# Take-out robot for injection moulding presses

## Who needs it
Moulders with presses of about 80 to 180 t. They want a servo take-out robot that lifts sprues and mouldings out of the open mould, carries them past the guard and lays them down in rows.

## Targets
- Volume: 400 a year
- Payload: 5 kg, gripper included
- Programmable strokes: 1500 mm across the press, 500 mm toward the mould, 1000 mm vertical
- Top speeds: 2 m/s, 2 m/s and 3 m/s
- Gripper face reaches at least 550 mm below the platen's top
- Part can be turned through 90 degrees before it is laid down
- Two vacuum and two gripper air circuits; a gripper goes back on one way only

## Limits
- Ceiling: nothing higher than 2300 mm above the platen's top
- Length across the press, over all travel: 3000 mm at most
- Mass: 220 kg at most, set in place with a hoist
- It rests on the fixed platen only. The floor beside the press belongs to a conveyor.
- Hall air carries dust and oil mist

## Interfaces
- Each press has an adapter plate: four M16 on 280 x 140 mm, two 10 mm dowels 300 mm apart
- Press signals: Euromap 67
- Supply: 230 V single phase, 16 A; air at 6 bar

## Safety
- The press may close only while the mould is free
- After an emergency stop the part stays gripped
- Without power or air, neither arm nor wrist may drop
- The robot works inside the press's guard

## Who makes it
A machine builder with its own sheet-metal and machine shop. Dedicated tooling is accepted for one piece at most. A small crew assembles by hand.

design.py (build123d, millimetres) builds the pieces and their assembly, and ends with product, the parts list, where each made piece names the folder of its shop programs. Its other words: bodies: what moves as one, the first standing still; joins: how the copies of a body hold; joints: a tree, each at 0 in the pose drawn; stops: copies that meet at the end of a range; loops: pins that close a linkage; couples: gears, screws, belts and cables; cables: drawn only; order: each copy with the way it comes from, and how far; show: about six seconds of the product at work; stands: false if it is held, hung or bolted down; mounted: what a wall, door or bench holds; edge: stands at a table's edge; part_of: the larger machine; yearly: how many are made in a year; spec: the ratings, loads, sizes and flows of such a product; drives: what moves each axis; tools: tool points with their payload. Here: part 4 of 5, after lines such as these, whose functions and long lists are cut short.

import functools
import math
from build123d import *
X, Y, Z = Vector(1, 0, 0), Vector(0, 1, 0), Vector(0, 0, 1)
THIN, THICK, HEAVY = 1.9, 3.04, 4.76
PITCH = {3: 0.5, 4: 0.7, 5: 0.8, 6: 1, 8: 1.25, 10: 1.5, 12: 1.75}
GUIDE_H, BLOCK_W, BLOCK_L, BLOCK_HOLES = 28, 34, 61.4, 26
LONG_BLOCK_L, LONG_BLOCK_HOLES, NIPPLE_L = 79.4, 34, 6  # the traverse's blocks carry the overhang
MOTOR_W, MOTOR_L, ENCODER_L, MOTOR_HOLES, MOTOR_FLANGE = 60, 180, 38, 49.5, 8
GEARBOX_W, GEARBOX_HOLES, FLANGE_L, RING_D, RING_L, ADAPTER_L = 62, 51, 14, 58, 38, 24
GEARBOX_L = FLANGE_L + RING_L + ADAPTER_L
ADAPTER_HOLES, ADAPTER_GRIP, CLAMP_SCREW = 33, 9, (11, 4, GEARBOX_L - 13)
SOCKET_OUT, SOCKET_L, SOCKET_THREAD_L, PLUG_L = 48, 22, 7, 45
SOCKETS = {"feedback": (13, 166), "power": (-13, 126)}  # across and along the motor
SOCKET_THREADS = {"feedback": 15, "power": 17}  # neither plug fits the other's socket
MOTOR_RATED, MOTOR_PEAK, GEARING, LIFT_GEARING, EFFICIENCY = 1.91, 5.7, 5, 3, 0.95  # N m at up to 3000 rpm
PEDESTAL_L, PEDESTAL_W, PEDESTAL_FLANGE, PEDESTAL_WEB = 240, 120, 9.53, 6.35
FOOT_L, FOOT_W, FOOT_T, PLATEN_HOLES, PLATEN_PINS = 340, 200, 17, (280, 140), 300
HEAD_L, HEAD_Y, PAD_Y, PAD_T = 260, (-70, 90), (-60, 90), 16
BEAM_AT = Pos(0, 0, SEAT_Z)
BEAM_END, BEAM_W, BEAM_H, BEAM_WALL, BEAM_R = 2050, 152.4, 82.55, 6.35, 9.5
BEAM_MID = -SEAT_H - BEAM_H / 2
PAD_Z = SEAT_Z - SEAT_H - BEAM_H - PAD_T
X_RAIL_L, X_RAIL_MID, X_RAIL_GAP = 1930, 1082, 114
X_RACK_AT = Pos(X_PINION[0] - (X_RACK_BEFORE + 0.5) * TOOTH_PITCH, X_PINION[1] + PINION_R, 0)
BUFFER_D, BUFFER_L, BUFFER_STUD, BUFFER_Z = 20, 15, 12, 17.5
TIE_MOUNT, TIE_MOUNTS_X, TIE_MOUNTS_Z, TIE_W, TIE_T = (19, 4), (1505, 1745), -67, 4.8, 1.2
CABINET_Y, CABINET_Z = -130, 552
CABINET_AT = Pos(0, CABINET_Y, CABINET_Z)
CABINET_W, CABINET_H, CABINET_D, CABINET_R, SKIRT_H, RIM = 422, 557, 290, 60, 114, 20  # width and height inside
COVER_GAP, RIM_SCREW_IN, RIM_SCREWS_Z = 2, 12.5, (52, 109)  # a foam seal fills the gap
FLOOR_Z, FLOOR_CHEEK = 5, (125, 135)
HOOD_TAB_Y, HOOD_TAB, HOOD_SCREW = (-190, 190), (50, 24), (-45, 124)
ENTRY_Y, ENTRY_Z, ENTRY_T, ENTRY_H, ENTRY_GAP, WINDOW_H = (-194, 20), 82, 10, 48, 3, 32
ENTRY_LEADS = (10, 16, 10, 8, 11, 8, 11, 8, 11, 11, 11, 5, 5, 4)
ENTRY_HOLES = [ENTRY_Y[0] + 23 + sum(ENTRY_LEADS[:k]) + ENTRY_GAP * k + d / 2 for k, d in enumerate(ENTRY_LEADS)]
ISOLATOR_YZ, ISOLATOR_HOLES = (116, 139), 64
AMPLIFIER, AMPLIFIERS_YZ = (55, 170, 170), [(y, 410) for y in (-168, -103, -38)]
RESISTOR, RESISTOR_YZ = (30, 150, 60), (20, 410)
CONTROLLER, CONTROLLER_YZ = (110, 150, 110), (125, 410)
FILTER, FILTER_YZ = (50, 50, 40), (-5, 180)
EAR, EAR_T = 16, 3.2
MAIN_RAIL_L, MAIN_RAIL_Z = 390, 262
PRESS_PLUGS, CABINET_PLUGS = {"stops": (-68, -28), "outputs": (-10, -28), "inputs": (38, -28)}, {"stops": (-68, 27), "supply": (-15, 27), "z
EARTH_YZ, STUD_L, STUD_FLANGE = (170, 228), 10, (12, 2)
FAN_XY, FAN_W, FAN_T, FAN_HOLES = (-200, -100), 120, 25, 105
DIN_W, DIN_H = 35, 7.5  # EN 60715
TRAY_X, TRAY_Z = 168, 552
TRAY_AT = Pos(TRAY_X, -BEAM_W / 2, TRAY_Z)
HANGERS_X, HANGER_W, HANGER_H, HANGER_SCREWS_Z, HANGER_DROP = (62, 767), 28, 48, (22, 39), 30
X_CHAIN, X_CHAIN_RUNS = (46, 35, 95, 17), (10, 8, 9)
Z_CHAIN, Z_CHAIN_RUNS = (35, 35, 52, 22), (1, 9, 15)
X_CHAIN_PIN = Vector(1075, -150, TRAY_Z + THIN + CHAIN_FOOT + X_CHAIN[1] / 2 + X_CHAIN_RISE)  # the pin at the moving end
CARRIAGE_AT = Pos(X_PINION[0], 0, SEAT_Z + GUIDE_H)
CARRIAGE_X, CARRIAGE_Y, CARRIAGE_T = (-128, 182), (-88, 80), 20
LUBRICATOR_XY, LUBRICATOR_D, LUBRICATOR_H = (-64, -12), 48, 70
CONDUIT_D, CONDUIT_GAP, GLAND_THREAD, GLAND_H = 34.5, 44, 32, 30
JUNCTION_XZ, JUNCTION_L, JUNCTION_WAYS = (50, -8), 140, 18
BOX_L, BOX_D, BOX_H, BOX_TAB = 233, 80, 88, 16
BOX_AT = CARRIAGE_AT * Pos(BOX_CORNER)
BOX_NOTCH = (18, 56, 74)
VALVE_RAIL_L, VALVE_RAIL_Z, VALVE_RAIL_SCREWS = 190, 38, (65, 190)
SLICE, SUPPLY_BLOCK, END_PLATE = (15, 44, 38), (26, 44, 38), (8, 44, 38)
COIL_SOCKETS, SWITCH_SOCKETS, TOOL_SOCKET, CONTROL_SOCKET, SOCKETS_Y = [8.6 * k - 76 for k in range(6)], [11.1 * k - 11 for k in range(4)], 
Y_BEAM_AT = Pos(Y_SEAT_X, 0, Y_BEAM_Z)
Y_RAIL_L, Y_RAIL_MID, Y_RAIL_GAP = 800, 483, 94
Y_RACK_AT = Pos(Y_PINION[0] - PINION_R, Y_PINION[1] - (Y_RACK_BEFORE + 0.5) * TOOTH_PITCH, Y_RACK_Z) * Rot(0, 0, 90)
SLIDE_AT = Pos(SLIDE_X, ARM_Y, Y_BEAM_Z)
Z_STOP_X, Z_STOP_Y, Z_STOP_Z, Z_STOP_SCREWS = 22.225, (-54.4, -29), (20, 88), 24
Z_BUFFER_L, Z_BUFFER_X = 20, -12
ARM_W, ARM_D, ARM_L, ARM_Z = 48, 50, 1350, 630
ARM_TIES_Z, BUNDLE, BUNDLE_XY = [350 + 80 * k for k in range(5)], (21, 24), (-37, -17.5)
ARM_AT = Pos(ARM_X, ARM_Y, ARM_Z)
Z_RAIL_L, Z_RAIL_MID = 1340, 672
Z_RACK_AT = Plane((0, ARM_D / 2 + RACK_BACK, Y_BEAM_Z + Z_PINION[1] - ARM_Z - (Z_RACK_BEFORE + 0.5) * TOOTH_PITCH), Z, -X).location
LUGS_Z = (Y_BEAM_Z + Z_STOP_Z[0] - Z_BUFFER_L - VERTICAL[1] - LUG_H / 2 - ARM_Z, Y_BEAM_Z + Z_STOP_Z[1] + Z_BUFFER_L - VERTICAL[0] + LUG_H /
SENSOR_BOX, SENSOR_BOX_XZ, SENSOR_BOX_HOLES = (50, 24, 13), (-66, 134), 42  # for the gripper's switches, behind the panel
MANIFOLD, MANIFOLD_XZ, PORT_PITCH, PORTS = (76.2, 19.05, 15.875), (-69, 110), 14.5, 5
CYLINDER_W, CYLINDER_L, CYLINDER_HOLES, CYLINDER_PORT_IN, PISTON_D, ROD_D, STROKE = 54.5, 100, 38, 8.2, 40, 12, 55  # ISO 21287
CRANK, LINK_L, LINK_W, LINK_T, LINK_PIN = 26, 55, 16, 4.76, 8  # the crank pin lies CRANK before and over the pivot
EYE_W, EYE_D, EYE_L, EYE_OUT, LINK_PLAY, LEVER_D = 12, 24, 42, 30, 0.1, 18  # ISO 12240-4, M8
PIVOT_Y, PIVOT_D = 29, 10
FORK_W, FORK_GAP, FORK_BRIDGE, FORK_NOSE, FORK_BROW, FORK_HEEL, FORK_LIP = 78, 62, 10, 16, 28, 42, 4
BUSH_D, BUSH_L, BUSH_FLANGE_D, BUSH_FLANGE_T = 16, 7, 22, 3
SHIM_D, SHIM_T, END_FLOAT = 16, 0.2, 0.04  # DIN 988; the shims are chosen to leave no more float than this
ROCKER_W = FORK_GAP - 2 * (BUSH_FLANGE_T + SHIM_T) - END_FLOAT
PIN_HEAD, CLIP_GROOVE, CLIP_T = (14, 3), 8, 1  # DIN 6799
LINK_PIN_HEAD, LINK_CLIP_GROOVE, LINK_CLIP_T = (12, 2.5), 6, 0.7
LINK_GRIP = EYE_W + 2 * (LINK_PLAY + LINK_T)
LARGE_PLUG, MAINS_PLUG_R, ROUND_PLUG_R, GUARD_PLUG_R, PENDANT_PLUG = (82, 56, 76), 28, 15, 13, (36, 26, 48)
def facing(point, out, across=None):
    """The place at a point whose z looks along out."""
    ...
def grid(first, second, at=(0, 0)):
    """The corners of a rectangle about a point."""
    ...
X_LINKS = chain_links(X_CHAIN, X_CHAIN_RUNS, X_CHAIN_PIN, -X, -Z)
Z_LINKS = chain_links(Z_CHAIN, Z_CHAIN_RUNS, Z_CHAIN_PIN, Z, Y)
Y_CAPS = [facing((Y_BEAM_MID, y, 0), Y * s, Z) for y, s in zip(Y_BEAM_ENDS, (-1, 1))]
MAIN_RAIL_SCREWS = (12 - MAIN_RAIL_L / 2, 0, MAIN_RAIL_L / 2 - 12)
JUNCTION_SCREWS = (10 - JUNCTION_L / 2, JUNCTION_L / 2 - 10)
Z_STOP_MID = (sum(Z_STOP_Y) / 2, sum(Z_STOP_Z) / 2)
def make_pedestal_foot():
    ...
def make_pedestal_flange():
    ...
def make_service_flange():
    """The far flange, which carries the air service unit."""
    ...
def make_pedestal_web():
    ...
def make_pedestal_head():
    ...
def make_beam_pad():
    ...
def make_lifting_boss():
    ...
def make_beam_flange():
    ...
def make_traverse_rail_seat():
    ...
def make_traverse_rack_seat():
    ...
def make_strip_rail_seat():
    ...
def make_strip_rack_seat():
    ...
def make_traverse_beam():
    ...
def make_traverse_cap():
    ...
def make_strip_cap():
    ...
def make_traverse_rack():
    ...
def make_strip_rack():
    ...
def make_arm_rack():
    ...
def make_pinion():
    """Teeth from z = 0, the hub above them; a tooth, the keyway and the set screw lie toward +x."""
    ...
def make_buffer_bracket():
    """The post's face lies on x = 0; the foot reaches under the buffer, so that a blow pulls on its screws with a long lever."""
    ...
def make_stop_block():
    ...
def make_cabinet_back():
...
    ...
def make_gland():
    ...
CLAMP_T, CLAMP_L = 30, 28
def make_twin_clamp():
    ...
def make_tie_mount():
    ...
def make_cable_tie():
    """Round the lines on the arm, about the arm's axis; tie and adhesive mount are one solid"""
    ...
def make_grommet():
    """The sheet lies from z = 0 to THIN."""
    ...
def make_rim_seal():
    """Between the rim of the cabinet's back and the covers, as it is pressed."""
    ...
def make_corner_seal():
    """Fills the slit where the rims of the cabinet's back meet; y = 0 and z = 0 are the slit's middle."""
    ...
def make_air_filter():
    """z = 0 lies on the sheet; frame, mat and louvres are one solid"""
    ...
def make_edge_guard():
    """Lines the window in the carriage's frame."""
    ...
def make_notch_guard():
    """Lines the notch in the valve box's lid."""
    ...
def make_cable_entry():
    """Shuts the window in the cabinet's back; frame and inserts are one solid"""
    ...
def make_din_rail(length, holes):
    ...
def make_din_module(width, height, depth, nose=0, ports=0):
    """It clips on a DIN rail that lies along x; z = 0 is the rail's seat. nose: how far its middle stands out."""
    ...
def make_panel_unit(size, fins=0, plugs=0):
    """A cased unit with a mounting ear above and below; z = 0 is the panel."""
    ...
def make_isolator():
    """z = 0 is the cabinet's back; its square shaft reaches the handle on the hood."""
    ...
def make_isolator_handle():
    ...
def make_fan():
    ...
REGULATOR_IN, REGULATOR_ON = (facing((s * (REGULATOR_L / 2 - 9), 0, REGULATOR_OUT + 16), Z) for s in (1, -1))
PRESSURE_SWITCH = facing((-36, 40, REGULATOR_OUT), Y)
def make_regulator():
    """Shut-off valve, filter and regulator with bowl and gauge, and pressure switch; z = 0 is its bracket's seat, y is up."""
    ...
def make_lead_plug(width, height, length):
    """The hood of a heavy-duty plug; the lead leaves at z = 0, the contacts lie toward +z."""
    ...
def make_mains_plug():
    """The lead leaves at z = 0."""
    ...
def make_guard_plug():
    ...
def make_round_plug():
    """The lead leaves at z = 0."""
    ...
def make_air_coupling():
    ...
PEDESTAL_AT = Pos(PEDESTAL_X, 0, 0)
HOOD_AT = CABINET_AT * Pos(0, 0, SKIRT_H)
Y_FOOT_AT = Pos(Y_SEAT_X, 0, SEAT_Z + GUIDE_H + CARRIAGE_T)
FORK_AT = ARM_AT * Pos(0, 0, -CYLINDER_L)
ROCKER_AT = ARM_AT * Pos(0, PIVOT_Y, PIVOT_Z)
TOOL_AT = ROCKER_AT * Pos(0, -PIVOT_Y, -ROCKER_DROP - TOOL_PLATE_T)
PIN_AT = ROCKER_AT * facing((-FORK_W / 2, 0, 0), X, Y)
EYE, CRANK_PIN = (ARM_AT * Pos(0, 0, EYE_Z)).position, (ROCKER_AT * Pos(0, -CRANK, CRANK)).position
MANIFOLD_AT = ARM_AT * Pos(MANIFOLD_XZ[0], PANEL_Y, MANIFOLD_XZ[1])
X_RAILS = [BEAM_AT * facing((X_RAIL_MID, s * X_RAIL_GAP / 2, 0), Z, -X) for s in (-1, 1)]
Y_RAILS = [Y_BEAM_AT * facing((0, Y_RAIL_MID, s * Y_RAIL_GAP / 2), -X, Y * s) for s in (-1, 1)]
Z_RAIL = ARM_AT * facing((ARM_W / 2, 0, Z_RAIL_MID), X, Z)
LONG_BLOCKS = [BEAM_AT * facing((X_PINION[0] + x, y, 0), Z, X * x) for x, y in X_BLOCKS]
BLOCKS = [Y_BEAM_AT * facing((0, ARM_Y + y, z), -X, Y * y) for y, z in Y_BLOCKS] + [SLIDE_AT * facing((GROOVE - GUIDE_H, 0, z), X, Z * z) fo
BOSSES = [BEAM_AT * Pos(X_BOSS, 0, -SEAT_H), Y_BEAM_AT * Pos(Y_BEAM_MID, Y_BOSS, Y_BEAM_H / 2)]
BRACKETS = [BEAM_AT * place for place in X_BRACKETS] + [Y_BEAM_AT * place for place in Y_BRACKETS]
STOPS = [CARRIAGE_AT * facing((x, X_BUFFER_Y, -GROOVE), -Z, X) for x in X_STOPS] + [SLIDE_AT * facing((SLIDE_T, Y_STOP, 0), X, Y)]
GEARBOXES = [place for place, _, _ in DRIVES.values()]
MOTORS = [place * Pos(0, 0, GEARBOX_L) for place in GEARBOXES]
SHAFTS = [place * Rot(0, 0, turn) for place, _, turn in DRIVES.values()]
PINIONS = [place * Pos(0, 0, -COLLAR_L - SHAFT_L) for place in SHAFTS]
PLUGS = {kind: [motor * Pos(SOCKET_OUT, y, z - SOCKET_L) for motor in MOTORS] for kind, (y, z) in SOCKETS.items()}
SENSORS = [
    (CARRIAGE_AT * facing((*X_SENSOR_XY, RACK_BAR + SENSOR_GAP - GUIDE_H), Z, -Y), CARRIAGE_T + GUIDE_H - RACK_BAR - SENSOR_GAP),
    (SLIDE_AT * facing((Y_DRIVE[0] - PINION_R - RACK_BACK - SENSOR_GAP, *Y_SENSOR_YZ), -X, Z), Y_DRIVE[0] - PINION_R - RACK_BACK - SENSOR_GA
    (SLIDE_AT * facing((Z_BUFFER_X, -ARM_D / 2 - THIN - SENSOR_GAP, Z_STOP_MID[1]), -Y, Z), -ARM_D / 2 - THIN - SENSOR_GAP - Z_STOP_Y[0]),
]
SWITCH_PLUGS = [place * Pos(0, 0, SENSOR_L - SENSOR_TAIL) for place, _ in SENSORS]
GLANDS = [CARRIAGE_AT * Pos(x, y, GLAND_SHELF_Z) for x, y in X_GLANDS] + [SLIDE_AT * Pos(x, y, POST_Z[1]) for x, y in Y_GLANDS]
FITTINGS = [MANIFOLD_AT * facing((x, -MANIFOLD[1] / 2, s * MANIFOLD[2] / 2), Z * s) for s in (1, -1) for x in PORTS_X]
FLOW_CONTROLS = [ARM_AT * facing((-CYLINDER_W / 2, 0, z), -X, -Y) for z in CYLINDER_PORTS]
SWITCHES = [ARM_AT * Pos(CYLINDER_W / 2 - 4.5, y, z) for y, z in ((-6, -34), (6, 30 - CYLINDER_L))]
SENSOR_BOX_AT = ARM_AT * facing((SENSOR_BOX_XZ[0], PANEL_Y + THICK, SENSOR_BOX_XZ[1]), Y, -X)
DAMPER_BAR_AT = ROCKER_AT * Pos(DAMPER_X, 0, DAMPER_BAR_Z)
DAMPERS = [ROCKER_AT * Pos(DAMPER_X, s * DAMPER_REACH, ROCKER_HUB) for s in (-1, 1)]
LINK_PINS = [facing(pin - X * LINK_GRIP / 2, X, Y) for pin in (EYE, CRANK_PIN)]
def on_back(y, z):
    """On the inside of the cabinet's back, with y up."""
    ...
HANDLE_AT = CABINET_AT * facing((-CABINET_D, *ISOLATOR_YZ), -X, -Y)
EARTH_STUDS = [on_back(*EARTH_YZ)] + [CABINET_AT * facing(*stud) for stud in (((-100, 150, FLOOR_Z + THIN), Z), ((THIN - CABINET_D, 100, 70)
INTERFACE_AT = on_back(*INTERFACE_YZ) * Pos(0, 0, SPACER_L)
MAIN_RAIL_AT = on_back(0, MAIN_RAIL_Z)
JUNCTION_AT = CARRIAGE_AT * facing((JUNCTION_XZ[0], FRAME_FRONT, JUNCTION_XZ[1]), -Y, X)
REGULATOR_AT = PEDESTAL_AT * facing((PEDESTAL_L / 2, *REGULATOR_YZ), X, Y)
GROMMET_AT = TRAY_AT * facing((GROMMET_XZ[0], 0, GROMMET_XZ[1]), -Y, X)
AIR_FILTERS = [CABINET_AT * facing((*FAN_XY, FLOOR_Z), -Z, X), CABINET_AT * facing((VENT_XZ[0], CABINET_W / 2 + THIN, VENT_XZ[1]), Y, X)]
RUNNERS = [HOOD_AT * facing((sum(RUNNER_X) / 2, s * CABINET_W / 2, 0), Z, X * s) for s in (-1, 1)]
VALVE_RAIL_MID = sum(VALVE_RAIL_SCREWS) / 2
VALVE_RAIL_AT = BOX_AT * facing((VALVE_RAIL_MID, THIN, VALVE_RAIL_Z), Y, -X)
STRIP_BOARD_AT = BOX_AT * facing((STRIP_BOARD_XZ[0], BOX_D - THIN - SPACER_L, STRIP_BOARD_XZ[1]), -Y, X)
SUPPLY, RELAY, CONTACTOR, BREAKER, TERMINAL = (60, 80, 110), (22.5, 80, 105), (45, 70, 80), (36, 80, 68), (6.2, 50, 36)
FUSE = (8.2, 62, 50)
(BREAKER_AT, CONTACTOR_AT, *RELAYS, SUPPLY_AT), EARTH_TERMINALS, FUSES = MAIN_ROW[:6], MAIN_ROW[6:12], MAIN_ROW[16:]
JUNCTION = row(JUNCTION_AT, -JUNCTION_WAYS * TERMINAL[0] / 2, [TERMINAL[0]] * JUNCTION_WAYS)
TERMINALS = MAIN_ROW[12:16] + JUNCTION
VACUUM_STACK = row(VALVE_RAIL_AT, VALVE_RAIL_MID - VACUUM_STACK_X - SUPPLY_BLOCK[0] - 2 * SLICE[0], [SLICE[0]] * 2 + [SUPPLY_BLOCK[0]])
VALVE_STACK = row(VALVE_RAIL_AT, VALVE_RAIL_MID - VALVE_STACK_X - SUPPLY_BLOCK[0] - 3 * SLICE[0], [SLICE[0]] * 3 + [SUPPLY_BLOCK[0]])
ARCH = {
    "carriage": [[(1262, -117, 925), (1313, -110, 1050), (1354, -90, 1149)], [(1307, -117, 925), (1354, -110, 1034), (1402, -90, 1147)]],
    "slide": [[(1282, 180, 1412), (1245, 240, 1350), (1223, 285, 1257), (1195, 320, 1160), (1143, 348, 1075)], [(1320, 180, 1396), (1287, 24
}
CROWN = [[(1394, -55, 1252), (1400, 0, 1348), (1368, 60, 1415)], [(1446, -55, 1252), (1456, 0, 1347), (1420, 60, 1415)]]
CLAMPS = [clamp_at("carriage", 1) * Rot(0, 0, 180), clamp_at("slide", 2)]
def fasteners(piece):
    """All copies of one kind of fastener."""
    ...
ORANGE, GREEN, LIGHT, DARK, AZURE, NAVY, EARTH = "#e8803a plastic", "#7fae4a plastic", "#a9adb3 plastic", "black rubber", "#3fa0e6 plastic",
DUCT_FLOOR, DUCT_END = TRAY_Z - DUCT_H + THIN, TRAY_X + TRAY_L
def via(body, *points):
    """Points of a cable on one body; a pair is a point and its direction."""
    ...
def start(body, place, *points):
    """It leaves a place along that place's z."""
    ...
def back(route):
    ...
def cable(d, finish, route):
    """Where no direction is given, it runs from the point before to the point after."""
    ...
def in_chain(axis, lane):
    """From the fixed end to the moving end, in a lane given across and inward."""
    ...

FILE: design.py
def in_entry(k):
    """Straight through its insert in the cable entry."""
    return via("frame", *[((x, CABINET_Y + ENTRY_HOLES[k], CABINET_Z + ENTRY_Z), X) for x in (-30, 1)])


def in_duct(k, y, lift=0):
    """From inside the cabinet, through the entry's insert k, under the cowl, to the duct's far end."""
    z, insert = DUCT_FLOOR + ENTRY_LEADS[k] / 2 + lift, CABINET_Y + ENTRY_HOLES[k]
    return in_entry(k) + via("frame", (46, insert + 14, 606), (100, y - 20, 540 + lift), ((TRAY_X + 20, y, z), X), ((DUCT_END - 20, y, z), X))


def up_the_chain(k, lane, lift):
    """Through the duct, round its end and along the traverse chain."""
    y, z = X_CHAIN_PIN.Y + lane[0], X_LINKS[-1].position.Z + lane[1]
    middle = (z + DUCT_FLOOR + ENTRY_LEADS[k] / 2 + lift) / 2
    return in_duct(k, y, lift) + via("frame", ((DUCT_END + 48 - lift, y, middle + 3), Z), ((DUCT_END - 5, y, z + 3), -X)) + in_chain("traverse", lane)


def in_clamp(body, place, middle):
    """Straight through a twin clamp."""
    way = place.z_axis.direction
    return via(body, *[(Vector(middle) + way * s * CLAMP_L / 2, way) for s in (-1, 1)])


def in_conduit(k, dx=0, dy=0, reach=25):
    """From under a gland on the traverse carriage to under its mate on the strip carriage."""
    near, far, shift = GLANDS[k].position, GLANDS[k + 2].position, Vector(dx, dy, 0)
    (foot, clamp, rise), (*fall, mate, knee, heel) = ARCH["carriage"][k], ARCH["slide"][k]
    route = via("carriage", (near - Z * reach, Z), foot) + in_clamp("near clamp", CLAMPS[0], clamp) + via("carriage", rise, *CROWN[k])
    route += via("slide", *fall) + in_clamp("far clamp", CLAMPS[1], mate) + via("slide", knee, heel, (far - Z * reach, -Z))
    return [(body, point + shift, way) for body, point, way in route]


def front(yz, size, plug, plugs):
    """A plug on the front of a unit in the cabinet; its lead leaves away from the back."""
    return on_back(*yz) * Pos(0, (plug + 0.5) * size[1] / plugs - size[1] / 2, size[2] + 10)


def clamped(module, size, side, x=0):
    """A terminal of a module on a DIN rail, above (1) or below (-1)."""
    return module * facing((x, side * size[1] / 2, DIN_H + size[2] / 3), Y * side)


def beneath(yz, size, depth):
    """The earth screw under a unit in the cabinet, so far from the back."""
    return on_back(*yz) * facing((0, -size[1] / 2, depth), -Y)


def on_board(plug, poles):
    """The middle of a plug on the interface board."""
    return INTERFACE_AT * Pos(plug[0] + 1.75 * (poles - 1), plug[1], 9)


def on_strip(x):
    """The mouth of a socket on the connection strip."""
    return STRIP_BOARD_AT * Pos(x, SOCKETS_Y, 8)


def jumper(d, finish, first, second, *points, body="frame"):
    """A short lead that leaves and enters square."""
    ends = [start(body, place, (place * Pos(0, 0, 3 * d)).position) for place in (first, second)]
    return cable(d, finish, ends[0] + via(body, *points) + back(ends[1]))


PRESS_PLUG = facing((520, -470, LARGE_PLUG[1] / 2), (-1, -0.4, 0), (0.4, -1, 0))
MAINS_PLUG, GUARD_PLUG = facing((1080, -590, MAINS_PLUG_R), (-0.2, -1, 0)), facing((1230, -580, GUARD_PLUG_R), (0.5, -1, 0))
PENDANT_PLUG_AT, ZONE_PLUG = facing((-140, -420, PENDANT_PLUG[1] / 2), (-1, -0.3, 0), (0.3, -1, 0)), facing((1545, -64, 500), -Z)
COUPLINGS = [facing((1128, -206, 594), (1, -0.3, -0.1)), facing((1290, -620, 8), (0.5, -1, 0))]
CABLES = [cable(CONDUIT_D, "#202124 plastic", in_conduit(k, reach=-6)) for k in range(2)]  # corrugated conduit, drawn smooth

# Each motor: power and feedback, from its amplifier to its plug
for k, yz in enumerate(AMPLIFIERS_YZ):
    for n, (kind, d, finish, lane, lift) in enumerate((("feedback", 8, GREEN, (16 - 15 * k, 5), 0), ("power", 11, ORANGE, (21 - 12 * k, -7), 10))):
        socket, plug = front(yz, AMPLIFIER, 1 - n, 4), PLUGS[kind][k] * facing((0, 0, -PLUG_L), -Z)
        y, end, insert = X_CHAIN_PIN.Y + lane[0], plug.position, 7 - 2 * k + n
        route = start("frame", socket, (-228 + 14 * n, socket.position.Y, 850), (-170, (socket.position.Y + CABINET_Y + ENTRY_HOLES[insert]) / 2, 700 - 14 * n)) + up_the_chain(insert, lane, lift)
        if k == 0:
            route += via("carriage", (1178 + 12 * n, y, 785 + 8 * n), (1176 - 10 * n, -128, 734 - 16 * n), ((1166 - 16 * n, -89, 730 - 14 * n), Y), (end.X, end.Y - 4, 765))
            route += back(start("carriage", plug))
        else:
            dx, dy = 12 * k - 18, 5 - 10 * n
            route += via("carriage", (1185, y, 790 + 8 * n), (1228 + dx, (y - 118) / 2, 792)) + in_conduit(0, dx, dy)
            if k == 1:
                route += via("slide", (1156 + 8 * n, 325, 948), (1172 + 12 * n, 265, 925), (1178 + 10 * n, 195, 912 - 8 * n), (end.X - 22, 160, 922 - 6 * n))
            else:
                route += via("slide", (1120, 335 - 14 * n, 950), (1045, end.Y + 6, end.Z))
            route += back(start("slide", plug))
        CABLES.append(cable(d, finish, route))

# Air, by way of the service unit, and the control cable, by way of the junction, to the valve box
FEEDS = [stack[-1] * facing((0, SUPPLY_BLOCK[1] / 2, DIN_H + port), Y) for stack, port in ((VALVE_STACK, 24), (VACUUM_STACK, 10))]
SLICES = VACUUM_STACK[1::-1] + VALVE_STACK[2::-1]  # from the left: two ejectors, two grippers, the wrist
NOTCH = BOX_AT * Pos(BOX_L, sum(BOX_NOTCH[:2]) / 2, BOX_NOTCH[2] - 22)
AIR_LANE = (-19, -7)


def in_grommet(dx, dz):
    """From beside the pedestal into the duct."""
    return via("frame", *[((GROMMET_AT.position + Vector(dx, dy, dz)), -Y) for dy in (6, -6)])


CABLES += [
    cable(10, LIGHT, start("frame", front(CONTROLLER_YZ, CONTROLLER, 0, 5), (-165, -40, 850), (-150, -215, 680)) + up_the_chain(2, (-28, 5), 0)
          + via("carriage", (1195, -178, 785), (1212, -140, 735)) + back(start("carriage", clamped(JUNCTION[16], TERMINAL, 1)))),
    cable(10, AZURE, start("frame", COUPLINGS[0] * Pos(0, 0, 45), (1228, -250, 564), (1300, -330, 417), (1311, -400, 279), (1262, -490, 55)) + back(start("frame", COUPLINGS[1] * Rot(180, 0, 0)))),
    cable(10, DARK, start("frame", REGULATOR_AT * REGULATOR_IN, (440, 30, 480), (463, -30, 524)) + in_grommet(5, 3) + via("frame", ((500, -112, 533), X), ((DUCT_END - 20, -104, 533), X), ((1168, -102, 565), Z), (1138, -110, 598), (1098, -150, 602))
          + back(start("frame", COUPLINGS[0] * Rot(180, 0, 0)))),
    cable(8, DARK, start("frame", REGULATOR_AT * REGULATOR_ON, (430, -36, 480), (448, -48, 520)) + in_grommet(-5.5, 3) + via("frame", ((495, -126, 533), X), ((800, -169, 530), X), ((DUCT_END - 20, -169, 517), X), ((DUCT_END + 38, -169, 543), Z), ((DUCT_END - 5, -169, 568), -X))
          + in_chain("traverse", AIR_LANE) + via("carriage", (1190, -174, 806), (1242, -168, 834), (NOTCH.position + Vector(0, -12, 12), -X), (1175, -118, 900))
          + back(start("carriage", VALVE_STACK[-1] * facing((0, SUPPLY_BLOCK[1] / 2, DIN_H + 10), Y)))),
    cable(8, DARK, start("carriage", FEEDS[0], (FEEDS[0].position + Vector(-20, 0, 17), -X)) + back(start("carriage", FEEDS[1], (FEEDS[1].position + Vector(20, 0, 17), X)))),
    cable(4, DARK, start("frame", REGULATOR_AT * PRESSURE_SWITCH, (395, -34, 518), (440, -46, 523)) + in_grommet(0, -7) + via("frame", ((436, -96, 523), -X), ((TRAY_X + 20, -96, 523), -X), (100, -112, 552), (46, -124, 606))
          + back(in_entry(13)) + via("frame", (-110, -100, 680), (-150, -10, 850)) + back(start("frame", front(CONTROLLER_YZ, CONTROLLER, 0, 5) * Pos(-12, 0, 0)))),
    cable(7, LIGHT, start("carriage", clamped(JUNCTION[13], TERMINAL, 1), (1236, -156, 770), (1240, -160, 858)) + via("carriage", (NOTCH.position + Vector(0, 12, -10), -X))
          + back(start("carriage", on_strip(CONTROL_SOCKET + 10.5), on_strip(CONTROL_SOCKET + 28).position - Y * 22))),
    *[jumper(2.5, DARK, module * facing((side, SLICE[1] / 2, DIN_H + 33), Y), on_strip(x + 1.25), body="carriage") for module, side, x in zip(SLICES + SLICES[-1:], (3, 3, 3, 3, 3, -3), COIL_SOCKETS)],
    *[jumper(2.5, LIGHT, module * facing((-3, SLICE[1] / 2, DIN_H + 33), Y), on_strip(x + 2.5), body="carriage") for module, x in zip(SLICES[:2], SWITCH_SOCKETS)],
]

# Five tool lines, two wrist lines, and the leads of the cylinder's switches and the sensor box: valve box, second conduit, vertical chain, down the arm
OUTLETS = [module * facing((0, SLICE[1] / 2, DIN_H + 10 + 14 * port), Y) for module, port in zip([SLICES[k] for k in (0, 1, 2, 2, 3, 4, 4)], (0, 0, 0, 1, 0, 0, 1))]
OUTLETS += [on_strip(x + 2.5) for x in (*SWITCH_SOCKETS[2:], TOOL_SOCKET)]
INLETS = [place * Pos(0, 0, 10) for place in FITTINGS[:PORTS]] + [place * facing((21, 0, 11), X) for place in FLOW_CONTROLS]
LINE_COLOURS = (DARK, NAVY, DARK, "#b5333f plastic", DARK, DARK, NAVY, LIGHT, DARK, DARK)
for k, (outlet, finish) in enumerate(zip(OUTLETS, LINE_COLOURS)):
    a, b = (7 * (k % 3 - 1), 7 * (k // 3 - 1)) if k < 9 else (0, -11.6)
    route = start("carriage", outlet, (outlet.position + (Vector(22, 0, 19) if k < 7 else Vector(16, -14, 2)), X))
    route += via("carriage", (NOTCH.position + Vector(0, a, b), X), (1232 + b, -152 + a, 868 + b), (1258 + b, -172 + a, 815), (1284 + b / 2, -148 + a, 778 - b)) + in_conduit(1, a, b)
    route += via("slide", (1150, 368 + a, 958 + b), (1085, 382 + a, 950 + b)) + in_chain("vertical", (1.5 * a, b))
    route += via("arm", (1050 + a, 203 + b, 1390), ((1055 + a, 213 + b, 1315), -Z), ((1055 + a, 213 + b, 900), -Z))
    if k < PORTS:
        route += via("arm", (INLETS[k].position + Vector(8, -6, 50))) + back(start("arm", INLETS[k]))
    elif k < 7:
        route += via("arm", (1057, 192 - 8 * (k - PORTS), 760), INLETS[k].position + Vector(0, -26, 24)) + back(start("arm", INLETS[k]))
    elif k < 9:
        switch = SWITCHES[k - 7].position + Vector(2.5, 0, 11)
        route += via("arm", (1066, 197, 760), (1071, 198 - 4 * (k - 7), 690), (1096, 198 - 4 * (k - 7), 662), (1122, 201, 640), switch + Vector(5, -4, 14), (switch, -Z))
    else:
        route += via("arm", (1030, 210, 830), (988, 228, 775), ((976, 245, 766), Y)) + back(start("arm", SENSOR_BOX_AT * facing((SENSOR_BOX[0] / 2, 0, SENSOR_BOX[2] / 2), X)))
    CABLES.append(cable(6 if k < 7 else 3, finish, route))
# The air of each wrist line opens the other's check valve
CABLES += [jumper(4, DARK, first * PILOT_PORTS[0], second * PILOT_PORTS[1], body="arm") for first, second in (FLOW_CONTROLS, FLOW_CONTROLS[::-1])]

# The reference switches' leads, to the junction's lower side
for k, plug in enumerate(SWITCH_PLUGS):
    route, terminal = start("slide" if k else "carriage", plug * SWITCH_PLUG_END), clamped(JUNCTION[8 + 2 * k], TERMINAL, -1)
    x, y, z = terminal.position
    if k:
        route += via("slide", (1130, 158 - 22 * (k - 1), 884 - 6 * (k - 1)), (1146, 172, 904), (1166, 230, 902 + 5 * k), (1172, 320, 945)) + back(in_conduit(1, 4 * k - 6, 11)) + via("carriage", (1280, -124, 760), (1225, -150, 690))
    else:
        route += via("carriage", (1147, -52, 738), ((1158, -89, 736), -Y), (1160, -135, 715))
    CABLES.append(cable(3.5, DARK, route + via("carriage", ((x, y - 32, z + 12), -Z), ((x, y - 14, z - 13), Y)) + back(start("carriage", terminal))))

# Leads to the mains, the press, its guard and the pendant; a coiled one for a conveyor, and one for a zone switch under the beam
ISOLATOR_AT = on_back(*ISOLATOR_YZ)
CABLES += [
    cable(11, DARK, start("frame", ISOLATOR_AT * facing((0, -ISOLATOR_HOLES / 2 + EAR / 2, 40), -Y), (-62, -42, 615), (-90, -115, 622)) + in_duct(10, -100)
          + via("frame", (1150, -125, 470), (1155, -150, 366), (1173, -230, 151), (1096, -460, 50)) + back(start("frame", MAINS_PLUG * Rot(180, 0, 0)))),
    cable(16, LIGHT, start("frame", on_board(PRESS_PLUGS["outputs"], 7), (-110, -260, 726), (-165, -270, 688), (-118, -278, 640)) + in_duct(1, -193)
          + via("frame", (1146, -195, 460), (1134, -200, 253), (1042, -230, 156), (886, -270, 127), (712, -330, 140), (600, -420, 60)) + back(start("frame", PRESS_PLUG * Rot(180, 0, 0)))),
    cable(11, ORANGE, start("frame", clamped(RELAYS[0], RELAY, -1), (-60, -76, 710), (-100, -150, 655)) + in_duct(9, -114)
          + via("frame", (1165, -135, 470), (1206, -165, 405), (1199, -220, 245), (1115, -280, 113), (1020, -355, 42), (1105, -390, 64), (1174, -480, 45)) + back(start("frame", GUARD_PLUG * Rot(180, 0, 0)))),
    cable(10, DARK, start("frame", front(CONTROLLER_YZ, CONTROLLER, 1, 5), (-190, -30, 860), (-185, -250, 670)) + in_entry(0)
          + via("frame", (44, -288, 606), (83, -284, 590), (107, -300, 560), (101, -310, 512), (60, -320, 425), (0, -335, 330), (-50, -370, 110))
          + back(start("frame", PENDANT_PLUG_AT * Rot(180, 0, 0)))),
    cable(5, LIGHT, start("frame", front(CONTROLLER_YZ, CONTROLLER, 0, 5) * Pos(-24, 0, 0), (-160, 0, 850), (-120, -115, 680)) + in_duct(11, -87)
          + via("frame", ((DUCT_END + 8, -87, DUCT_FLOOR + 3), X), (1146, -94, 490), (1122, -106, 472), (1045, -140, 455), (1002, -185, 335),
          *[(990 + 55 * math.sin(turn) * (1 - 0.03 * turn) + 10 * math.cos(turn), -180 - 1.1 * turn, 190 + 122 * math.cos(turn)) for turn in (math.pi / 4 * k for k in range(1, 29))])),
    cable(5, LIGHT, start("frame", on_board(CABINET_PLUGS["zone"], 3), (-80, -250, 735), (-85, -165, 660)) + in_duct(12, -87, 7)
          + via("frame", (1160, -82, 530), ((1240, -66, 549), X), ((1505, -64, 549), X)) + back(start("hanging plug", ZONE_PLUG * Rot(180, 0, 0)))),
]

# Inside the cabinet
FILTER_PLUGS = [front(FILTER_YZ, FILTER, k, 2) for k in range(2)]
BACK_EARTH, FLOOR_EARTH, SKIRT_EARTH, HOOD_EARTH = (stud * Pos(0, 0, STUD_L) for stud in EARTH_STUDS)
FUSED, THERMAL_SWITCH = [clamped(fuse, FUSE, -1) for fuse in FUSES], [on_back(*RESISTOR_YZ) * Pos(x, -50, RESISTOR[2]) for x in (-4, -10)]
EARTH_ABOVE, EARTH_BELOW = ([clamped(terminal, TERMINAL, side) for terminal in EARTH_TERMINALS] for side in (1, -1))
CABLES += [
    jumper(7, DARK, ISOLATOR_AT * facing((0, ISOLATOR_HOLES / 2 - EAR / 2, 40), Y), clamped(BREAKER_AT, BREAKER, -1, 10)),
    jumper(7, DARK, clamped(BREAKER_AT, BREAKER, 1), FILTER_PLUGS[0], (-130, -30, 850), (-140, -100, 740)),
    jumper(7, DARK, FILTER_PLUGS[1], clamped(CONTACTOR_AT, CONTACTOR, -1)),
    jumper(7, DARK, FILTER_PLUGS[1] * Pos(8, 0, 0), clamped(SUPPLY_AT, SUPPLY, -1, 22), (-78, -166, 740)),
    *[jumper(7, DARK, clamped(CONTACTOR_AT, CONTACTOR, 1, 10 * k - 14), front(yz, AMPLIFIER, 3, 4), (-150, -85 - 8 * k, 876), (-235, (yz[0] + CABINET_Y - 100) / 2, 960)) for k, yz in enumerate(AMPLIFIERS_YZ)],
    *[jumper(5, LIGHT, front(CONTROLLER_YZ, CONTROLLER, 2 + k, 5), front(yz, AMPLIFIER, 2, 4), (-215 - 8 * k, -90, 1000)) for k, yz in enumerate(AMPLIFIERS_YZ)],
    jumper(6, DARK, on_back(*RESISTOR_YZ) * Pos(0, 50, RESISTOR[2]), front(AMPLIFIERS_YZ[2], AMPLIFIER, 3, 4) * Pos(-10, 0, 0), (-205, -125, 1030)),
    # 24 V and 0 V to their terminals, and from each fuse to its load
    jumper(4, NAVY, clamped(SUPPLY_AT, SUPPLY, 1, 8), clamped(FUSES[0], FUSE, 1), (-38, -205, 864)),
    jumper(4, NAVY, clamped(SUPPLY_AT, SUPPLY, 1, 16), clamped(TERMINALS[0], TERMINAL, 1)),
    *[jumper(4, NAVY, FUSED[k], front(CONTROLLER_YZ, CONTROLLER, 0, 5) * Pos(x, 0, 0), (-130, -235, 775), (-150, -120, 860)) for k, x in ((0, 24), (4, 14))],
    jumper(4, NAVY, FUSED[1], clamped(RELAYS[2], RELAY, -1, -6), (-90, -205, 762), (-85, -115, 758)),
    jumper(4, NAVY, FUSED[2], on_board(CABINET_PLUGS["supply"], 2), (-45, -255, 760)),
    jumper(3, DARK, FUSED[3], CABINET_AT * facing((FAN_XY[0] + FAN_W / 2, FAN_XY[1], FLOOR_Z + THIN + 12), X), (-90, -240, 690)),
    jumper(6, LIGHT, front(CONTROLLER_YZ, CONTROLLER, 1, 5) * Pos(-20, 0, 0), on_board(CABINET_PLUGS["controller"], 12), (-160, -60, 860), (-135, -270, 770)),
    # The stop circuits: from the board and the pendant to the relays, through all three, and on to the controller, the amplifiers and the contactor
    jumper(7, LIGHT, on_board(CABINET_PLUGS["stops"], 12), clamped(RELAYS[1], RELAY, -1), (-75, -170, 752), (-76, -112, 748)),
    jumper(5, NAVY, clamped(RELAYS[2], RELAY, 1, 0), front(CONTROLLER_YZ, CONTROLLER, 1, 5) * Pos(20, 0, 0), (-140, -80, 878)),
    *[jumper(4, NAVY, clamped(first, RELAY, 1, 6), clamped(second, RELAY, 1, -6)) for first, second in zip(RELAYS, RELAYS[1:])],
    jumper(5, NAVY, clamped(RELAYS[2], RELAY, 1, 6), front(AMPLIFIERS_YZ[2], AMPLIFIER, 2, 4) * Pos(-10, 0, 0), (-140, -116, 876), (-215, -135, 950)),
    jumper(3, NAVY, clamped(RELAYS[0], RELAY, 1), THERMAL_SWITCH[0], (-85, -88, 890)),
    jumper(3, NAVY, THERMAL_SWITCH[1], clamped(CONTACTOR_AT, CONTACTOR, 1, 17), (-80, -78, 880)),
    # The DC buses' links; and 24 V with safe torque off, through the three amplifiers
    *[jumper(5, finish, front(first, AMPLIFIER, plug, 4) * Pos(-10, 0, 0), front(second, AMPLIFIER, plug, 4) * Pos(10, 0, 0))
      for plug, finish in ((3, DARK), (2, NAVY)) for first, second in zip(AMPLIFIERS_YZ, AMPLIFIERS_YZ[1:])],
    # Protective earth
    jumper(4, EARTH, ISOLATOR_AT * facing((-14, EAR / 2 - ISOLATOR_HOLES / 2, 40), -Y), BACK_EARTH, (-55, 36, 660), (-55, 50, 750)),
    jumper(4, EARTH, EARTH_BELOW[0], BACK_EARTH, (-135, -170, 760), (-120, 0, 764)),
    jumper(4, EARTH, EARTH_BELOW[1], on_back(*FILTER_YZ) * facing((FILTER[0] / 2, 0, 32), X), (-38, -188, 750)),
    jumper(4, EARTH, EARTH_BELOW[5], clamped(TERMINALS[3], TERMINAL, -1)),
    jumper(4, EARTH, EARTH_ABOVE[0], clamped(SUPPLY_AT, SUPPLY, 1, 24)),
    jumper(4, EARTH, EARTH_ABOVE[1], beneath(RESISTOR_YZ, RESISTOR, 30), (-26, -175, 866), (-30, -130, 868)),
    jumper(4, EARTH, EARTH_ABOVE[2], beneath(CONTROLLER_YZ, CONTROLLER, 16), (-16, -180, 868), (-16, -50, 868)),
    *[jumper(4, EARTH, terminal, beneath(yz, AMPLIFIER, 145), (-80, min(yz[0] + CABINET_Y, -200), 862)) for terminal, yz in zip(EARTH_ABOVE[:2:-1], AMPLIFIERS_YZ)],
    jumper(4, EARTH, BACK_EARTH, FLOOR_EARTH, (-80, 48, 760), (-100, 40, 640)),
    jumper(4, EARTH, FLOOR_EARTH, SKIRT_EARTH, (-170, 0, 618)),
    jumper(4, EARTH, BACK_EARTH, HOOD_EARTH, (-90, 36, 745), (-190, 40, 670), (-255, 40, 730), (-190, 36, 795)),  # slack, to draw the hood off
]


if __name__ == "__main__":
    assembly = Compound(children=[
        PEDESTAL_AT * make_pedestal_foot(),  # Pedestal foot-1
        PEDESTAL_AT * Pos((PEDESTAL_FLANGE - PEDESTAL_L) / 2, 0, FOOT_T) * make_pedestal_flange(),  # Pedestal flange-1
        PEDESTAL_AT * Pos((PEDESTAL_L - PEDESTAL_FLANGE) / 2, 0, FOOT_T) * make_service_flange(),  # Service flange-1
        *[PEDESTAL_AT * Pos(0, y, FOOT_T) * make_pedestal_web() for y in (0, PEDESTAL_W / 2 - PEDESTAL_WEB)],  # Pedestal web
        PEDESTAL_AT * Pos(0, 0, PAD_Z - PAD_T) * make_pedestal_head(),  # Pedestal head-1
        PEDESTAL_AT * Pos(0, 0, PAD_Z) * make_beam_pad(),  # Beam pad-1
        BEAM_AT * make_traverse_beam(),  # Traverse beam-1
        BEAM_AT * make_beam_flange(),  # Beam flange-1
        *[place * make_traverse_rail_seat() for place in X_RAILS],  # Traverse rail seat
        BEAM_AT * X_RACK_AT * make_traverse_rack_seat(),  # Traverse rack seat-1
        *[place * make_strip_rail_seat() for place in Y_RAILS],  # Strip rail seat
        Y_BEAM_AT * Y_RACK_AT * make_strip_rack_seat(),  # Strip rack seat-1
        *[place * make_lifting_boss() for place in BOSSES],  # Lifting boss
        *[BEAM_AT * facing((x, -BEAM_W / 2, TIE_MOUNTS_Z), -Y, X) * make_tie_mount() for x in TIE_MOUNTS_X],  # Tie mount
        BEAM_AT * facing((BEAM_END, 0, BEAM_MID), X, Y) * make_traverse_cap(),  # Traverse cap-1
        *[place * make_rail(X_RAIL_L) for place in X_RAILS],  # Traverse rail
        *[place * make_rail(Y_RAIL_L) for place in Y_RAILS],  # Strip rail
        Z_RAIL * make_rail(Z_RAIL_L),  # Arm rail-1
        *[place * make_block(LONG_BLOCK_L, LONG_BLOCK_HOLES) for place in LONG_BLOCKS],  # Long guide block
        *[place * make_block(BLOCK_L, BLOCK_HOLES) for place in BLOCKS],  # Guide block
        BEAM_AT * X_RACK_AT * make_traverse_rack(),  # Traverse rack-1
        Y_BEAM_AT * Y_RACK_AT * make_strip_rack(),  # Strip rack-1
        ARM_AT * Z_RACK_AT * make_arm_rack(),  # Arm rack-1
        *[place * make_buffer_bracket() for place in BRACKETS],  # Buffer bracket

        *[place * facing((0, 0, BUFFER_Z), -X) * make_buffer(BUFFER_L) for place in BRACKETS],  # Buffer
        *[place * make_stop_block() for place in STOPS],  # Stop block
        *[place * make_pinion() for place in PINIONS],  # Pinion
        *[place * KEY_AT * make_key() for place in SHAFTS],  # Key
        *[place * make_gearbox_flange() for place in GEARBOXES[:2]],  # Gearbox flange
        *[place * make_gearbox_ring() for place in GEARBOXES[:2]],  # Gearbox ring
        *[place * make_gearbox_shaft() for place in SHAFTS[:2]],  # Gearbox shaft
        *[place * make_gearbox_hub() for place in GEARBOXES[:2]],  # Gearbox hub
        GEARBOXES[2] * make_gearbox_flange(),  # Lift gearbox flange-1
        GEARBOXES[2] * make_gearbox_ring(),  # Lift gearbox ring-1
        SHAFTS[2] * make_gearbox_shaft(),  # Lift gearbox shaft-1
        GEARBOXES[2] * make_gearbox_hub(),  # Lift gearbox hub-1
        *[place * make_gearbox_adapter() for place in GEARBOXES],  # Motor adapter
        *[place * make_motor() for place in MOTORS[:2]],  # Servo motor
        *[place * make_rotor() for place in MOTORS[:2]],  # Servo rotor
        MOTORS[2] * make_motor(),  # Lift servo motor-1
        MOTORS[2] * make_rotor(),  # Lift servo rotor-1
        *[place * make_motor_plug("power") for place in PLUGS["power"]],  # Motor plug
        *[place * make_motor_plug("feedback") for place in PLUGS["feedback"]],  # Feedback plug
        *[place * make_sensor() for place, _ in SENSORS],  # Reference switch
        *[place * make_switch_plug() for place in SWITCH_PLUGS],  # Switch plug
        CABINET_AT * make_cabinet_back(),  # Cabinet back-1
        CABINET_AT * make_cabinet_floor(),  # Cabinet floor-1
        CABINET_AT * make_cabinet_skirt(),  # Cabinet skirt-1
        HOOD_AT * make_cabinet_hood(),  # Cabinet hood-1
        CABINET_AT * Pos(0, 0, CABINET_H) * make_cabinet_top(),  # Cabinet top-1
        *[CABINET_AT * Pos(-RIM_SCREW_IN, y, CABINET_H) * make_hood_tab() for y in HOOD_TAB_Y],  # Hood tab
        *[place * make_hood_runner() for place in RUNNERS],  # Hood runner
        CABINET_AT * make_rim_seal(),  # Rim seal-1
        *[CABINET_AT * Pos(0, s * (CABINET_W - THICK) / 2, CABINET_H) * make_corner_seal() for s in (-1, 1)],  # Corner seal
        *[place * make_air_filter() for place in AIR_FILTERS],  # Air filter
        CABINET_AT * make_cable_cowl(),  # Cable cowl-1
        CABINET_AT * make_tie_bar(),  # Tie bar-1
        CABINET_AT * make_cable_entry(),  # Cable entry-1
        *[place * make_earth_stud() for place in EARTH_STUDS],  # Earth stud
        *[on_back(*p) * make_panel_unit(AMPLIFIER, 9, 4) for p in AMPLIFIERS_YZ],  # Servo amplifier
        on_back(*RESISTOR_YZ) * make_panel_unit(RESISTOR, 6),  # Braking resistor-1
        on_back(*CONTROLLER_YZ) * make_panel_unit(CONTROLLER, 0, 5),  # Controller-1
        on_back(*FILTER_YZ) * make_panel_unit(FILTER, 0, 2),  # Mains filter-1
        on_back(*ISOLATOR_YZ) * make_isolator(),  # Isolator-1
        HANDLE_AT * make_isolator_handle(),  # Isolator handle-1
        HANDLE_AT * Pos(0, 0, -THIN - 2.5) * make_nut(22, 26, 2.5),  # Handle nut-1
        INTERFACE_AT * make_interface_board(),  # Interface board-1
        MAIN_RAIL_AT * make_din_rail(MAIN_RAIL_L, MAIN_RAIL_SCREWS),  # Main DIN rail-1
        BREAKER_AT * make_din_module(*BREAKER, 22),  # Circuit breaker-1
        CONTACTOR_AT * make_din_module(*CONTACTOR, 26),  # Contactor-1
        *[place * make_din_module(*RELAY, 18) for place in RELAYS],  # Safety relay
        SUPPLY_AT * make_din_module(*SUPPLY, 14),  # Power supply-1
        *[place * make_din_module(*TERMINAL, 8) for place in TERMINALS],  # Terminal
        *[place * make_din_module(*TERMINAL, 8) for place in EARTH_TERMINALS],  # Earth terminal
        *[place * make_din_module(*FUSE, 16) for place in FUSES],  # Fuse terminal
        CABINET_AT * Pos(*FAN_XY, FLOOR_Z + THIN) * make_fan(),  # Fan-1
        TRAY_AT * make_cable_duct(),  # Cable duct-1
        GROMMET_AT * make_grommet(),  # Grommet-1
        *[TRAY_AT * Pos(x, 0, 0) * make_tray_hanger() for x in HANGERS_X],  # Tray hanger
        TRAY_AT * make_chain_tray(),  # Chain tray-1
        X_LINKS[0] * make_chain_link(X_CHAIN, eye=False, foot=1),  # Traverse chain head-1
        *[place * make_chain_link(X_CHAIN) for place in X_LINKS[1:-1]],  # Traverse chain link
        X_LINKS[-1] * make_chain_link(X_CHAIN, pin=False, foot=-1),  # Traverse chain tail-1
        CARRIAGE_AT * make_traverse_carriage(),  # Traverse carriage-1
        CARRIAGE_AT * Pos(*LUBRICATOR_XY, CARRIAGE_T) * make_lubricator(),  # Lubricator-1
        CARRIAGE_AT * make_carriage_frame(),  # Carriage frame-1
        CARRIAGE_AT * make_edge_guard(),  # Edge guard-1
        CARRIAGE_AT * make_chain_shelf(),  # Chain shelf-1
        CARRIAGE_AT * make_carriage_housing(),  # Carriage housing-1
        REGULATOR_AT * make_regulator(),  # Filter regulator-1
        JUNCTION_AT * make_din_rail(JUNCTION_L, JUNCTION_SCREWS),  # Junction DIN rail-1
        BOX_AT * make_valve_box(),  # Valve box-1
        BOX_AT * make_valve_lid(),  # Valve lid-1
        BOX_AT * make_notch_guard(),  # Notch guard-1
        VALVE_RAIL_AT * make_din_rail(VALVE_RAIL_L, tuple(x - VALVE_RAIL_MID for x in VALVE_RAIL_SCREWS)),  # Valve DIN rail-1
        *[place * make_din_module(*SLICE, 0, 1) for place in VACUUM_STACK[:-1]],  # Vacuum slice
        VALVE_STACK[2] * make_din_module(*SLICE, 0, 2),  # Valve slice-1
        VALVE_STACK[0] * make_din_module(*SLICE, 0, 2),  # Wrist valve slice-1
        VALVE_STACK[1] * make_din_module(*SLICE, 0, 1),  # Single valve slice-1
        VALVE_STACK[-1] * make_din_module(*SUPPLY_BLOCK, 0, 2),  # Air supply block-1
        VACUUM_STACK[-1] * make_din_module(*SUPPLY_BLOCK, 0, 1),  # Air end block-1
        *[stack[0] * Pos(-(SLICE[0] + END_PLATE[0]) / 2, 0, 0) * make_din_module(*END_PLATE) for stack in (VACUUM_STACK, VALVE_STACK)],  # Stack end plate
        STRIP_BOARD_AT * make_connection_strip(),  # Connection strip-1
        *[place * make_gland() for place in GLANDS],  # Conduit gland
        *[place * Pos(0, 0, -t - 4) * make_nut(GLAND_THREAD, 36, 4) for place, t in zip(GLANDS, (THICK, THICK, HEAVY, HEAVY))],  # Gland nut
        Y_FOOT_AT * make_strip_foot(),  # Strip foot-1
        Y_BEAM_AT * make_strip_beam(),  # Strip beam-1
        *[Y_BEAM_AT * place * make_strip_cap() for place in Y_CAPS],  # Strip cap
        SLIDE_AT * make_strip_carriage(),  # Strip carriage-1
        SLIDE_AT * make_motor_plate(),  # Motor plate-1
        SLIDE_AT * make_pinion_housing(),  # Pinion housing-1
        *[SLIDE_AT * place * make_greaser() for place in GREASER_SEATS],  # Greaser
        SLIDE_AT * make_arm_stop(),  # Arm stop-1
        *[SLIDE_AT * facing((Z_BUFFER_X, Z_STOP_MID[0], z), Z * s) * make_buffer(Z_BUFFER_L) for z, s in zip(Z_STOP_Z, (-1, 1))],  # Arm buffer
        SLIDE_AT * make_chain_post(),  # Chain post-1
        Z_LINKS[0] * make_chain_link(Z_CHAIN, eye=False, foot=-1),  # Vertical chain head-1
        *[place * make_chain_link(Z_CHAIN) for place in Z_LINKS[1:-1]],  # Vertical chain link
        Z_LINKS[-1] * make_chain_link(Z_CHAIN, pin=False, foot=-1),  # Vertical chain tail-1
        ARM_AT * make_arm(),  # Arm-1
        ARM_AT * Pos(0, 0, ARM_L) * make_arm_cap(),  # Arm cap-1
        *[ARM_AT * Pos(0, 0, z) * make_arm_lug() for z in LUGS_Z],  # Arm lug
        ARM_AT * make_arm_flag(),  # Arm flag-1
        ARM_AT * make_tow_bracket(),  # Tow bracket-1
        ARM_AT * make_connector_panel(),  # Connector panel-1
        SENSOR_BOX_AT * make_sensor_box(),  # Sensor box-1
        *[ARM_AT * Pos(0, 0, z) * make_cable_tie() for z in ARM_TIES_Z],  # Cable tie
        MANIFOLD_AT * make_tool_manifold(),  # Tool manifold-1
        *[place * make_fitting() for place in FITTINGS[:PORTS]],  # Tube fitting
        *[place * make_fitting() for place in FITTINGS[PORTS:]],  # Tool fitting
        ARM_AT * make_cylinder(),  # Wrist cylinder-1
        ARM_AT * make_cylinder_rod(),  # Piston rod-1
        *[place * make_cylinder_switch() for place in SWITCHES],  # Cylinder switch
        *[place * make_flow_control() for place in FLOW_CONTROLS],  # Flow control
        Pos(EYE) * make_rod_end(),  # Rod eye-1
        *[facing(EYE + X * x, X, CRANK_PIN - EYE) * make_wrist_link() for x in (-EYE_W / 2 - LINK_PLAY - LINK_T, EYE_W / 2 + LINK_PLAY)],  # Wrist link
        *[place * make_link_pin() for place in LINK_PINS],  # Link pin
        *[place * Pos(0, 0, LINK_GRIP + 0.1) * make_e_clip(LINK_CLIP_GROOVE, LINK_CLIP_T) for place in LINK_PINS],  # Link clip
        FORK_AT * make_wrist_fork(),  # Wrist fork-1
        DAMPER_BAR_AT * make_damper_bar(),  # Damper bar-1
        *[place * make_damper() for place in DAMPERS],  # Shock absorber
        ROCKER_AT * make_wrist_rocker(),  # Wrist rocker-1
        *[ROCKER_AT * facing((s * ROCKER_W / 2, 0, 0), X * -s) * make_bush(PIVOT_D, BUSH_D, BUSH_L, BUSH_FLANGE_D, BUSH_FLANGE_T) for s in (-1, 1)],  # Pivot bush
        *[ROCKER_AT * facing((s * (ROCKER_W / 2 + BUSH_FLANGE_T), 0, 0), X * s) * make_bush(PIVOT_D, SHIM_D, SHIM_T) for s in (-1, 1)],  # Pivot shim
        facing(CRANK_PIN - X * EYE_W / 2, X) * make_bush(LINK_PIN + 0.02, LINK_PIN + 2, EYE_W),  # Crank bush-1
        PIN_AT * make_pivot_pin(),  # Pivot pin-1
        PIN_AT * Pos(0, 0, FORK_W + 0.2) * make_e_clip(CLIP_GROOVE, CLIP_T),  # Pin clip-1
        TOOL_AT * make_tool_plate(),  # Tool plate-1
        *[place * make_twin_clamp() for place in CLAMPS],  # Conduit clamp
        PRESS_PLUG * make_lead_plug(*LARGE_PLUG),  # Press plug-1
        MAINS_PLUG * make_mains_plug(),  # Mains plug-1
        GUARD_PLUG * make_guard_plug(),  # Guard plug-1
        PENDANT_PLUG_AT * make_lead_plug(*PENDANT_PLUG),  # Pendant plug-1
        ZONE_PLUG * make_round_plug(),  # Lead plug-1
        *[place * make_air_coupling() for place in COUPLINGS],  # Air coupling
        *fasteners("Cap screw M4x12"),  # Cap screw M4x12
        *fasteners("Cap screw M4x16"),  # Cap screw M4x16
        *fasteners("Cap screw M4x20"),  # Cap screw M4x20
        *fasteners("Cap screw M4x35"),  # Cap screw M4x35
        *fasteners("Cap screw M5x16"),  # Cap screw M5x16
        *fasteners("Cap screw M5x25"),  # Cap screw M5x25
        *fasteners("Cap screw M5x120"),  # Cap screw M5x120
        *fasteners("Cap screw M6x20"),  # Cap screw M6x20
        *fasteners("Cap screw M6x30"),  # Cap screw M6x30
        *fasteners("Cap screw M6x35"),  # Cap screw M6x35
        *fasteners("Cap screw M8x12"),  # Cap screw M8x12
        *fasteners("Cap screw M8x20"),  # Cap screw M8x20
        *fasteners("Cap screw M8x25"),  # Cap screw M8x25
        *fasteners("Cap screw M8x35"),  # Cap screw M8x35
        *fasteners("Cap screw M12x30"),  # Cap screw M12x30
        *fasteners("Button screw M3x6"),  # Button screw M3x6
        *fasteners("Button screw M3x16"),  # Button screw M3x16
        *fasteners("Button screw M4x8"),  # Button screw M4x8
        *fasteners("Button screw M4x10"),  # Button screw M4x10
        *fasteners("Button screw M4x12"),  # Button screw M4x12
        *fasteners("Button screw M4x16"),  # Button screw M4x16
        *fasteners("Button screw M4x25"),  # Button screw M4x25
        *fasteners("Button screw M5x10"),  # Button screw M5x10
        *fasteners("Button screw M5x12"),  # Button screw M5x12
        *fasteners("Button screw M6x12"),  # Button screw M6x12
        *fasteners("Button screw M6x16"),  # Button screw M6x16
        *fasteners("Countersunk screw M4x10"),  # Countersunk screw M4x10
        *fasteners("Countersunk screw M4x12"),  # Countersunk screw M4x12
        *fasteners("Countersunk screw M8x16"),  # Countersunk screw M8x16
        *fasteners("Set screw M4x4"),  # Set screw M4x4
        *fasteners("Spring pin 4x24"),  # Spring pin 4x24
        *fasteners("Dowel 6x20"),  # Dowel 6x20
        *fasteners("Dowel 8x24"),  # Dowel 8x24
        *fasteners("Nut M4"),  # Nut M4
        *fasteners("Press nut M4"),  # Press nut M4
        *fasteners("Press nut M5"),  # Press nut M5
        *fasteners("Thin nut M8"),  # Thin nut M8
        *fasteners("Lock nut M8x1"),  # Lock nut M8x1
        *fasteners("Lock nut M10x1"),  # Lock nut M10x1
        *fasteners("Spacer M3x10"),  # Spacer M3x10
    ])


# ---------------------------------------------------------------- the product

WHITE, BLUE, GREY, BLACK = "#f2f3f3 paint", "#1f8bf0 paint", "#c3c6ca paint", "#17181a paint"
ALUMINIUM, STEEL, ZINC = "aluminium", "steel", "zinc steel"
PLATE, SHEET, ALLOY = "mild steel S235", "steel DC01", "aluminium 6061-T6"
MADE = {
    (PLATE, WHITE): "Pedestal foot, Pedestal flange, Service flange, Pedestal web, Pedestal head, Beam pad, Beam flange, Traverse beam, Strip foot, Strip beam, "
                    "Traverse rail seat, Traverse rack seat, Strip rail seat, Strip rack seat, Lifting boss",
    (SHEET, BLUE): "Traverse cap, Strip cap, Cabinet hood, Cabinet top, Hood tab, Hood runner, Carriage housing",
    (SHEET, GREY): "Cabinet skirt",
    (SHEET, BLACK): "Cabinet floor, Cable cowl, Tie bar, Cable duct, Chain tray, Valve box, Valve lid, Arm cap",
    (PLATE, BLACK): "Cabinet back, Tray hanger, Carriage frame, Chain shelf, Chain post, Tow bracket, Connector panel",
    (SHEET, ZINC): "Arm flag",
    ("steel C45", "#55585c steel"): "Traverse rack, Strip rack, Arm rack",
    ("steel C45", STEEL): "Pivot pin",
    ("case-hardening steel 16MnCr5", STEEL): "Pinion",
    (ALLOY, ALUMINIUM): "Traverse carriage, Strip carriage, Motor plate, Pinion housing, Stop block, Arm stop, Arm lug, Tool manifold, Wrist rocker, Damper bar, Tool plate",
    (ALLOY, "black aluminium"): "Wrist fork",
    ("steel C45", "blackened steel"): "Buffer bracket",
    ("aluminium 6063-T6", ALUMINIUM): "Arm",
    (PLATE, ZINC): "Wrist link",
    ("FR4", "green plastic"): "Interface board, Connection strip",
}


def bought(name, material, finish, grams=None, threads=None):
    more = {"grams": grams, "threads": threads}
    return {"bought": name, "material": material, "finish": finish, **{word: value for word, value in more.items() if value}}


def thread(male, d, z0, z1, at=(0, 0), pitch=None):
    """A thread along z."""
    return [{"male": male, "d": d, "pitch": pitch or PITCH[d], "from": [*at, z0], "to": [*at, z1]}]


def tapped(d, square, z0, z1, length=None):
    return [t for at in grid(length or square, square) for t in thread(False, d, z0, z1, at)]


def gearbox(prefix, ratio):
    name = f"planetary gearbox 60, ratio {ratio}, square flange, keyed shaft 14"
    x, _, z = CLAMP_SCREW
    return {
        f"{prefix} flange": bought(name, ALLOY, ALUMINIUM, 230),
        f"{prefix} ring": bought(name, "alloy steel 42CrMo4", "blackened steel", 380, tapped(4, ADAPTER_HOLES, FLANGE_L + RING_L, FLANGE_L + RING_L - 8)),
        f"{prefix} shaft": bought(name, "alloy steel 42CrMo4", STEEL, 290),
        f"{prefix} hub": bought(name, "alloy steel 42CrMo4", STEEL, 120, [{"male": False, "d": 4, "pitch": PITCH[4], "from": [x, -0.5, z], "to": [x, -x, z]}]),
    }


def servo(prefix, name, grams):
    sockets = [t for kind, (y, z) in SOCKETS.items() for t in thread(True, SOCKET_THREADS[kind], z - SOCKET_L, z - SOCKET_L - SOCKET_THREAD_L, (SOCKET_OUT, y), 1)]
    return {f"{prefix} motor": bought(name, ALLOY, "#4a4f57 paint", grams, sockets), f"{prefix} rotor": bought(name, "steel C45", STEEL, 450)}


def chain(prefix, size, grams):
    name = f"energy chain, pitch {size[0]}, {size[2]} x {size[1]} outside, with end brackets and their tie combs"
    return {f"{prefix} chain {part}": bought(name, "PA6-GF30", "#1b1c1e plastic", grams) for part in ("head", "link", "tail")}


def rail(length):
    return bought(f"profile rail 15, {length} long", "bearing steel 100Cr6", STEEL, round(1.45 * length))


MOTOR = "brushless servo motor 60, 230 V 600 W, 1.91 N m, 5.7 N m peak, 6000 rpm at most, 4.5 A, with encoder"
CYLINDER = f"air cylinder ISO 21287, bore {PISTON_D}, stroke {STROKE}, with magnet piston"
CASE = "#3b3e43 plastic"
BOUGHT = {
    "Traverse rail": rail(X_RAIL_L),
    "Strip rail": rail(Y_RAIL_L),
    "Arm rail": rail(Z_RAIL_L),
    "Guide block": bought("ball carriage for profile rail 15, sealed, with grease nipple, 11.4 kN", "bearing steel 100Cr6", STEEL, 180, tapped(4, BLOCK_HOLES, GUIDE_H, GUIDE_H - 5)),
    "Long guide block": bought("long ball carriage for profile rail 15, sealed, with grease nipple, 17.1 kN", "bearing steel 100Cr6", STEEL, 260, tapped(4, BLOCK_HOLES, GUIDE_H, GUIDE_H - 5, LONG_BLOCK_HOLES)),
    "Buffer": bought("polyurethane buffer 20 x 15, stud M6 x 12", "rubber", "black rubber", 14, thread(True, 6, 0, -BUFFER_STUD)),
    "Arm buffer": bought("polyurethane buffer 20 x 20, stud M6 x 12", "rubber", "black rubber", 16, thread(True, 6, 0, -BUFFER_STUD)),
    "Key": bought("parallel key 5 x 5 x 20 with round ends, DIN 6885", "steel C45", STEEL),
    **gearbox("Gearbox", GEARING),
    **gearbox("Lift gearbox", LIFT_GEARING),
    "Motor adapter": bought("motor adapter for a size 60 gear unit, spigot 50, M5 on a circle of 70", ALLOY, ALUMINIUM, 130, tapped(5, MOTOR_HOLES, GEARBOX_L, GEARBOX_L - 12)),
    **servo("Servo", MOTOR, 1350),
    **servo("Lift servo", MOTOR + " and spring-applied brake 24 V 3.2 N m", 1700),
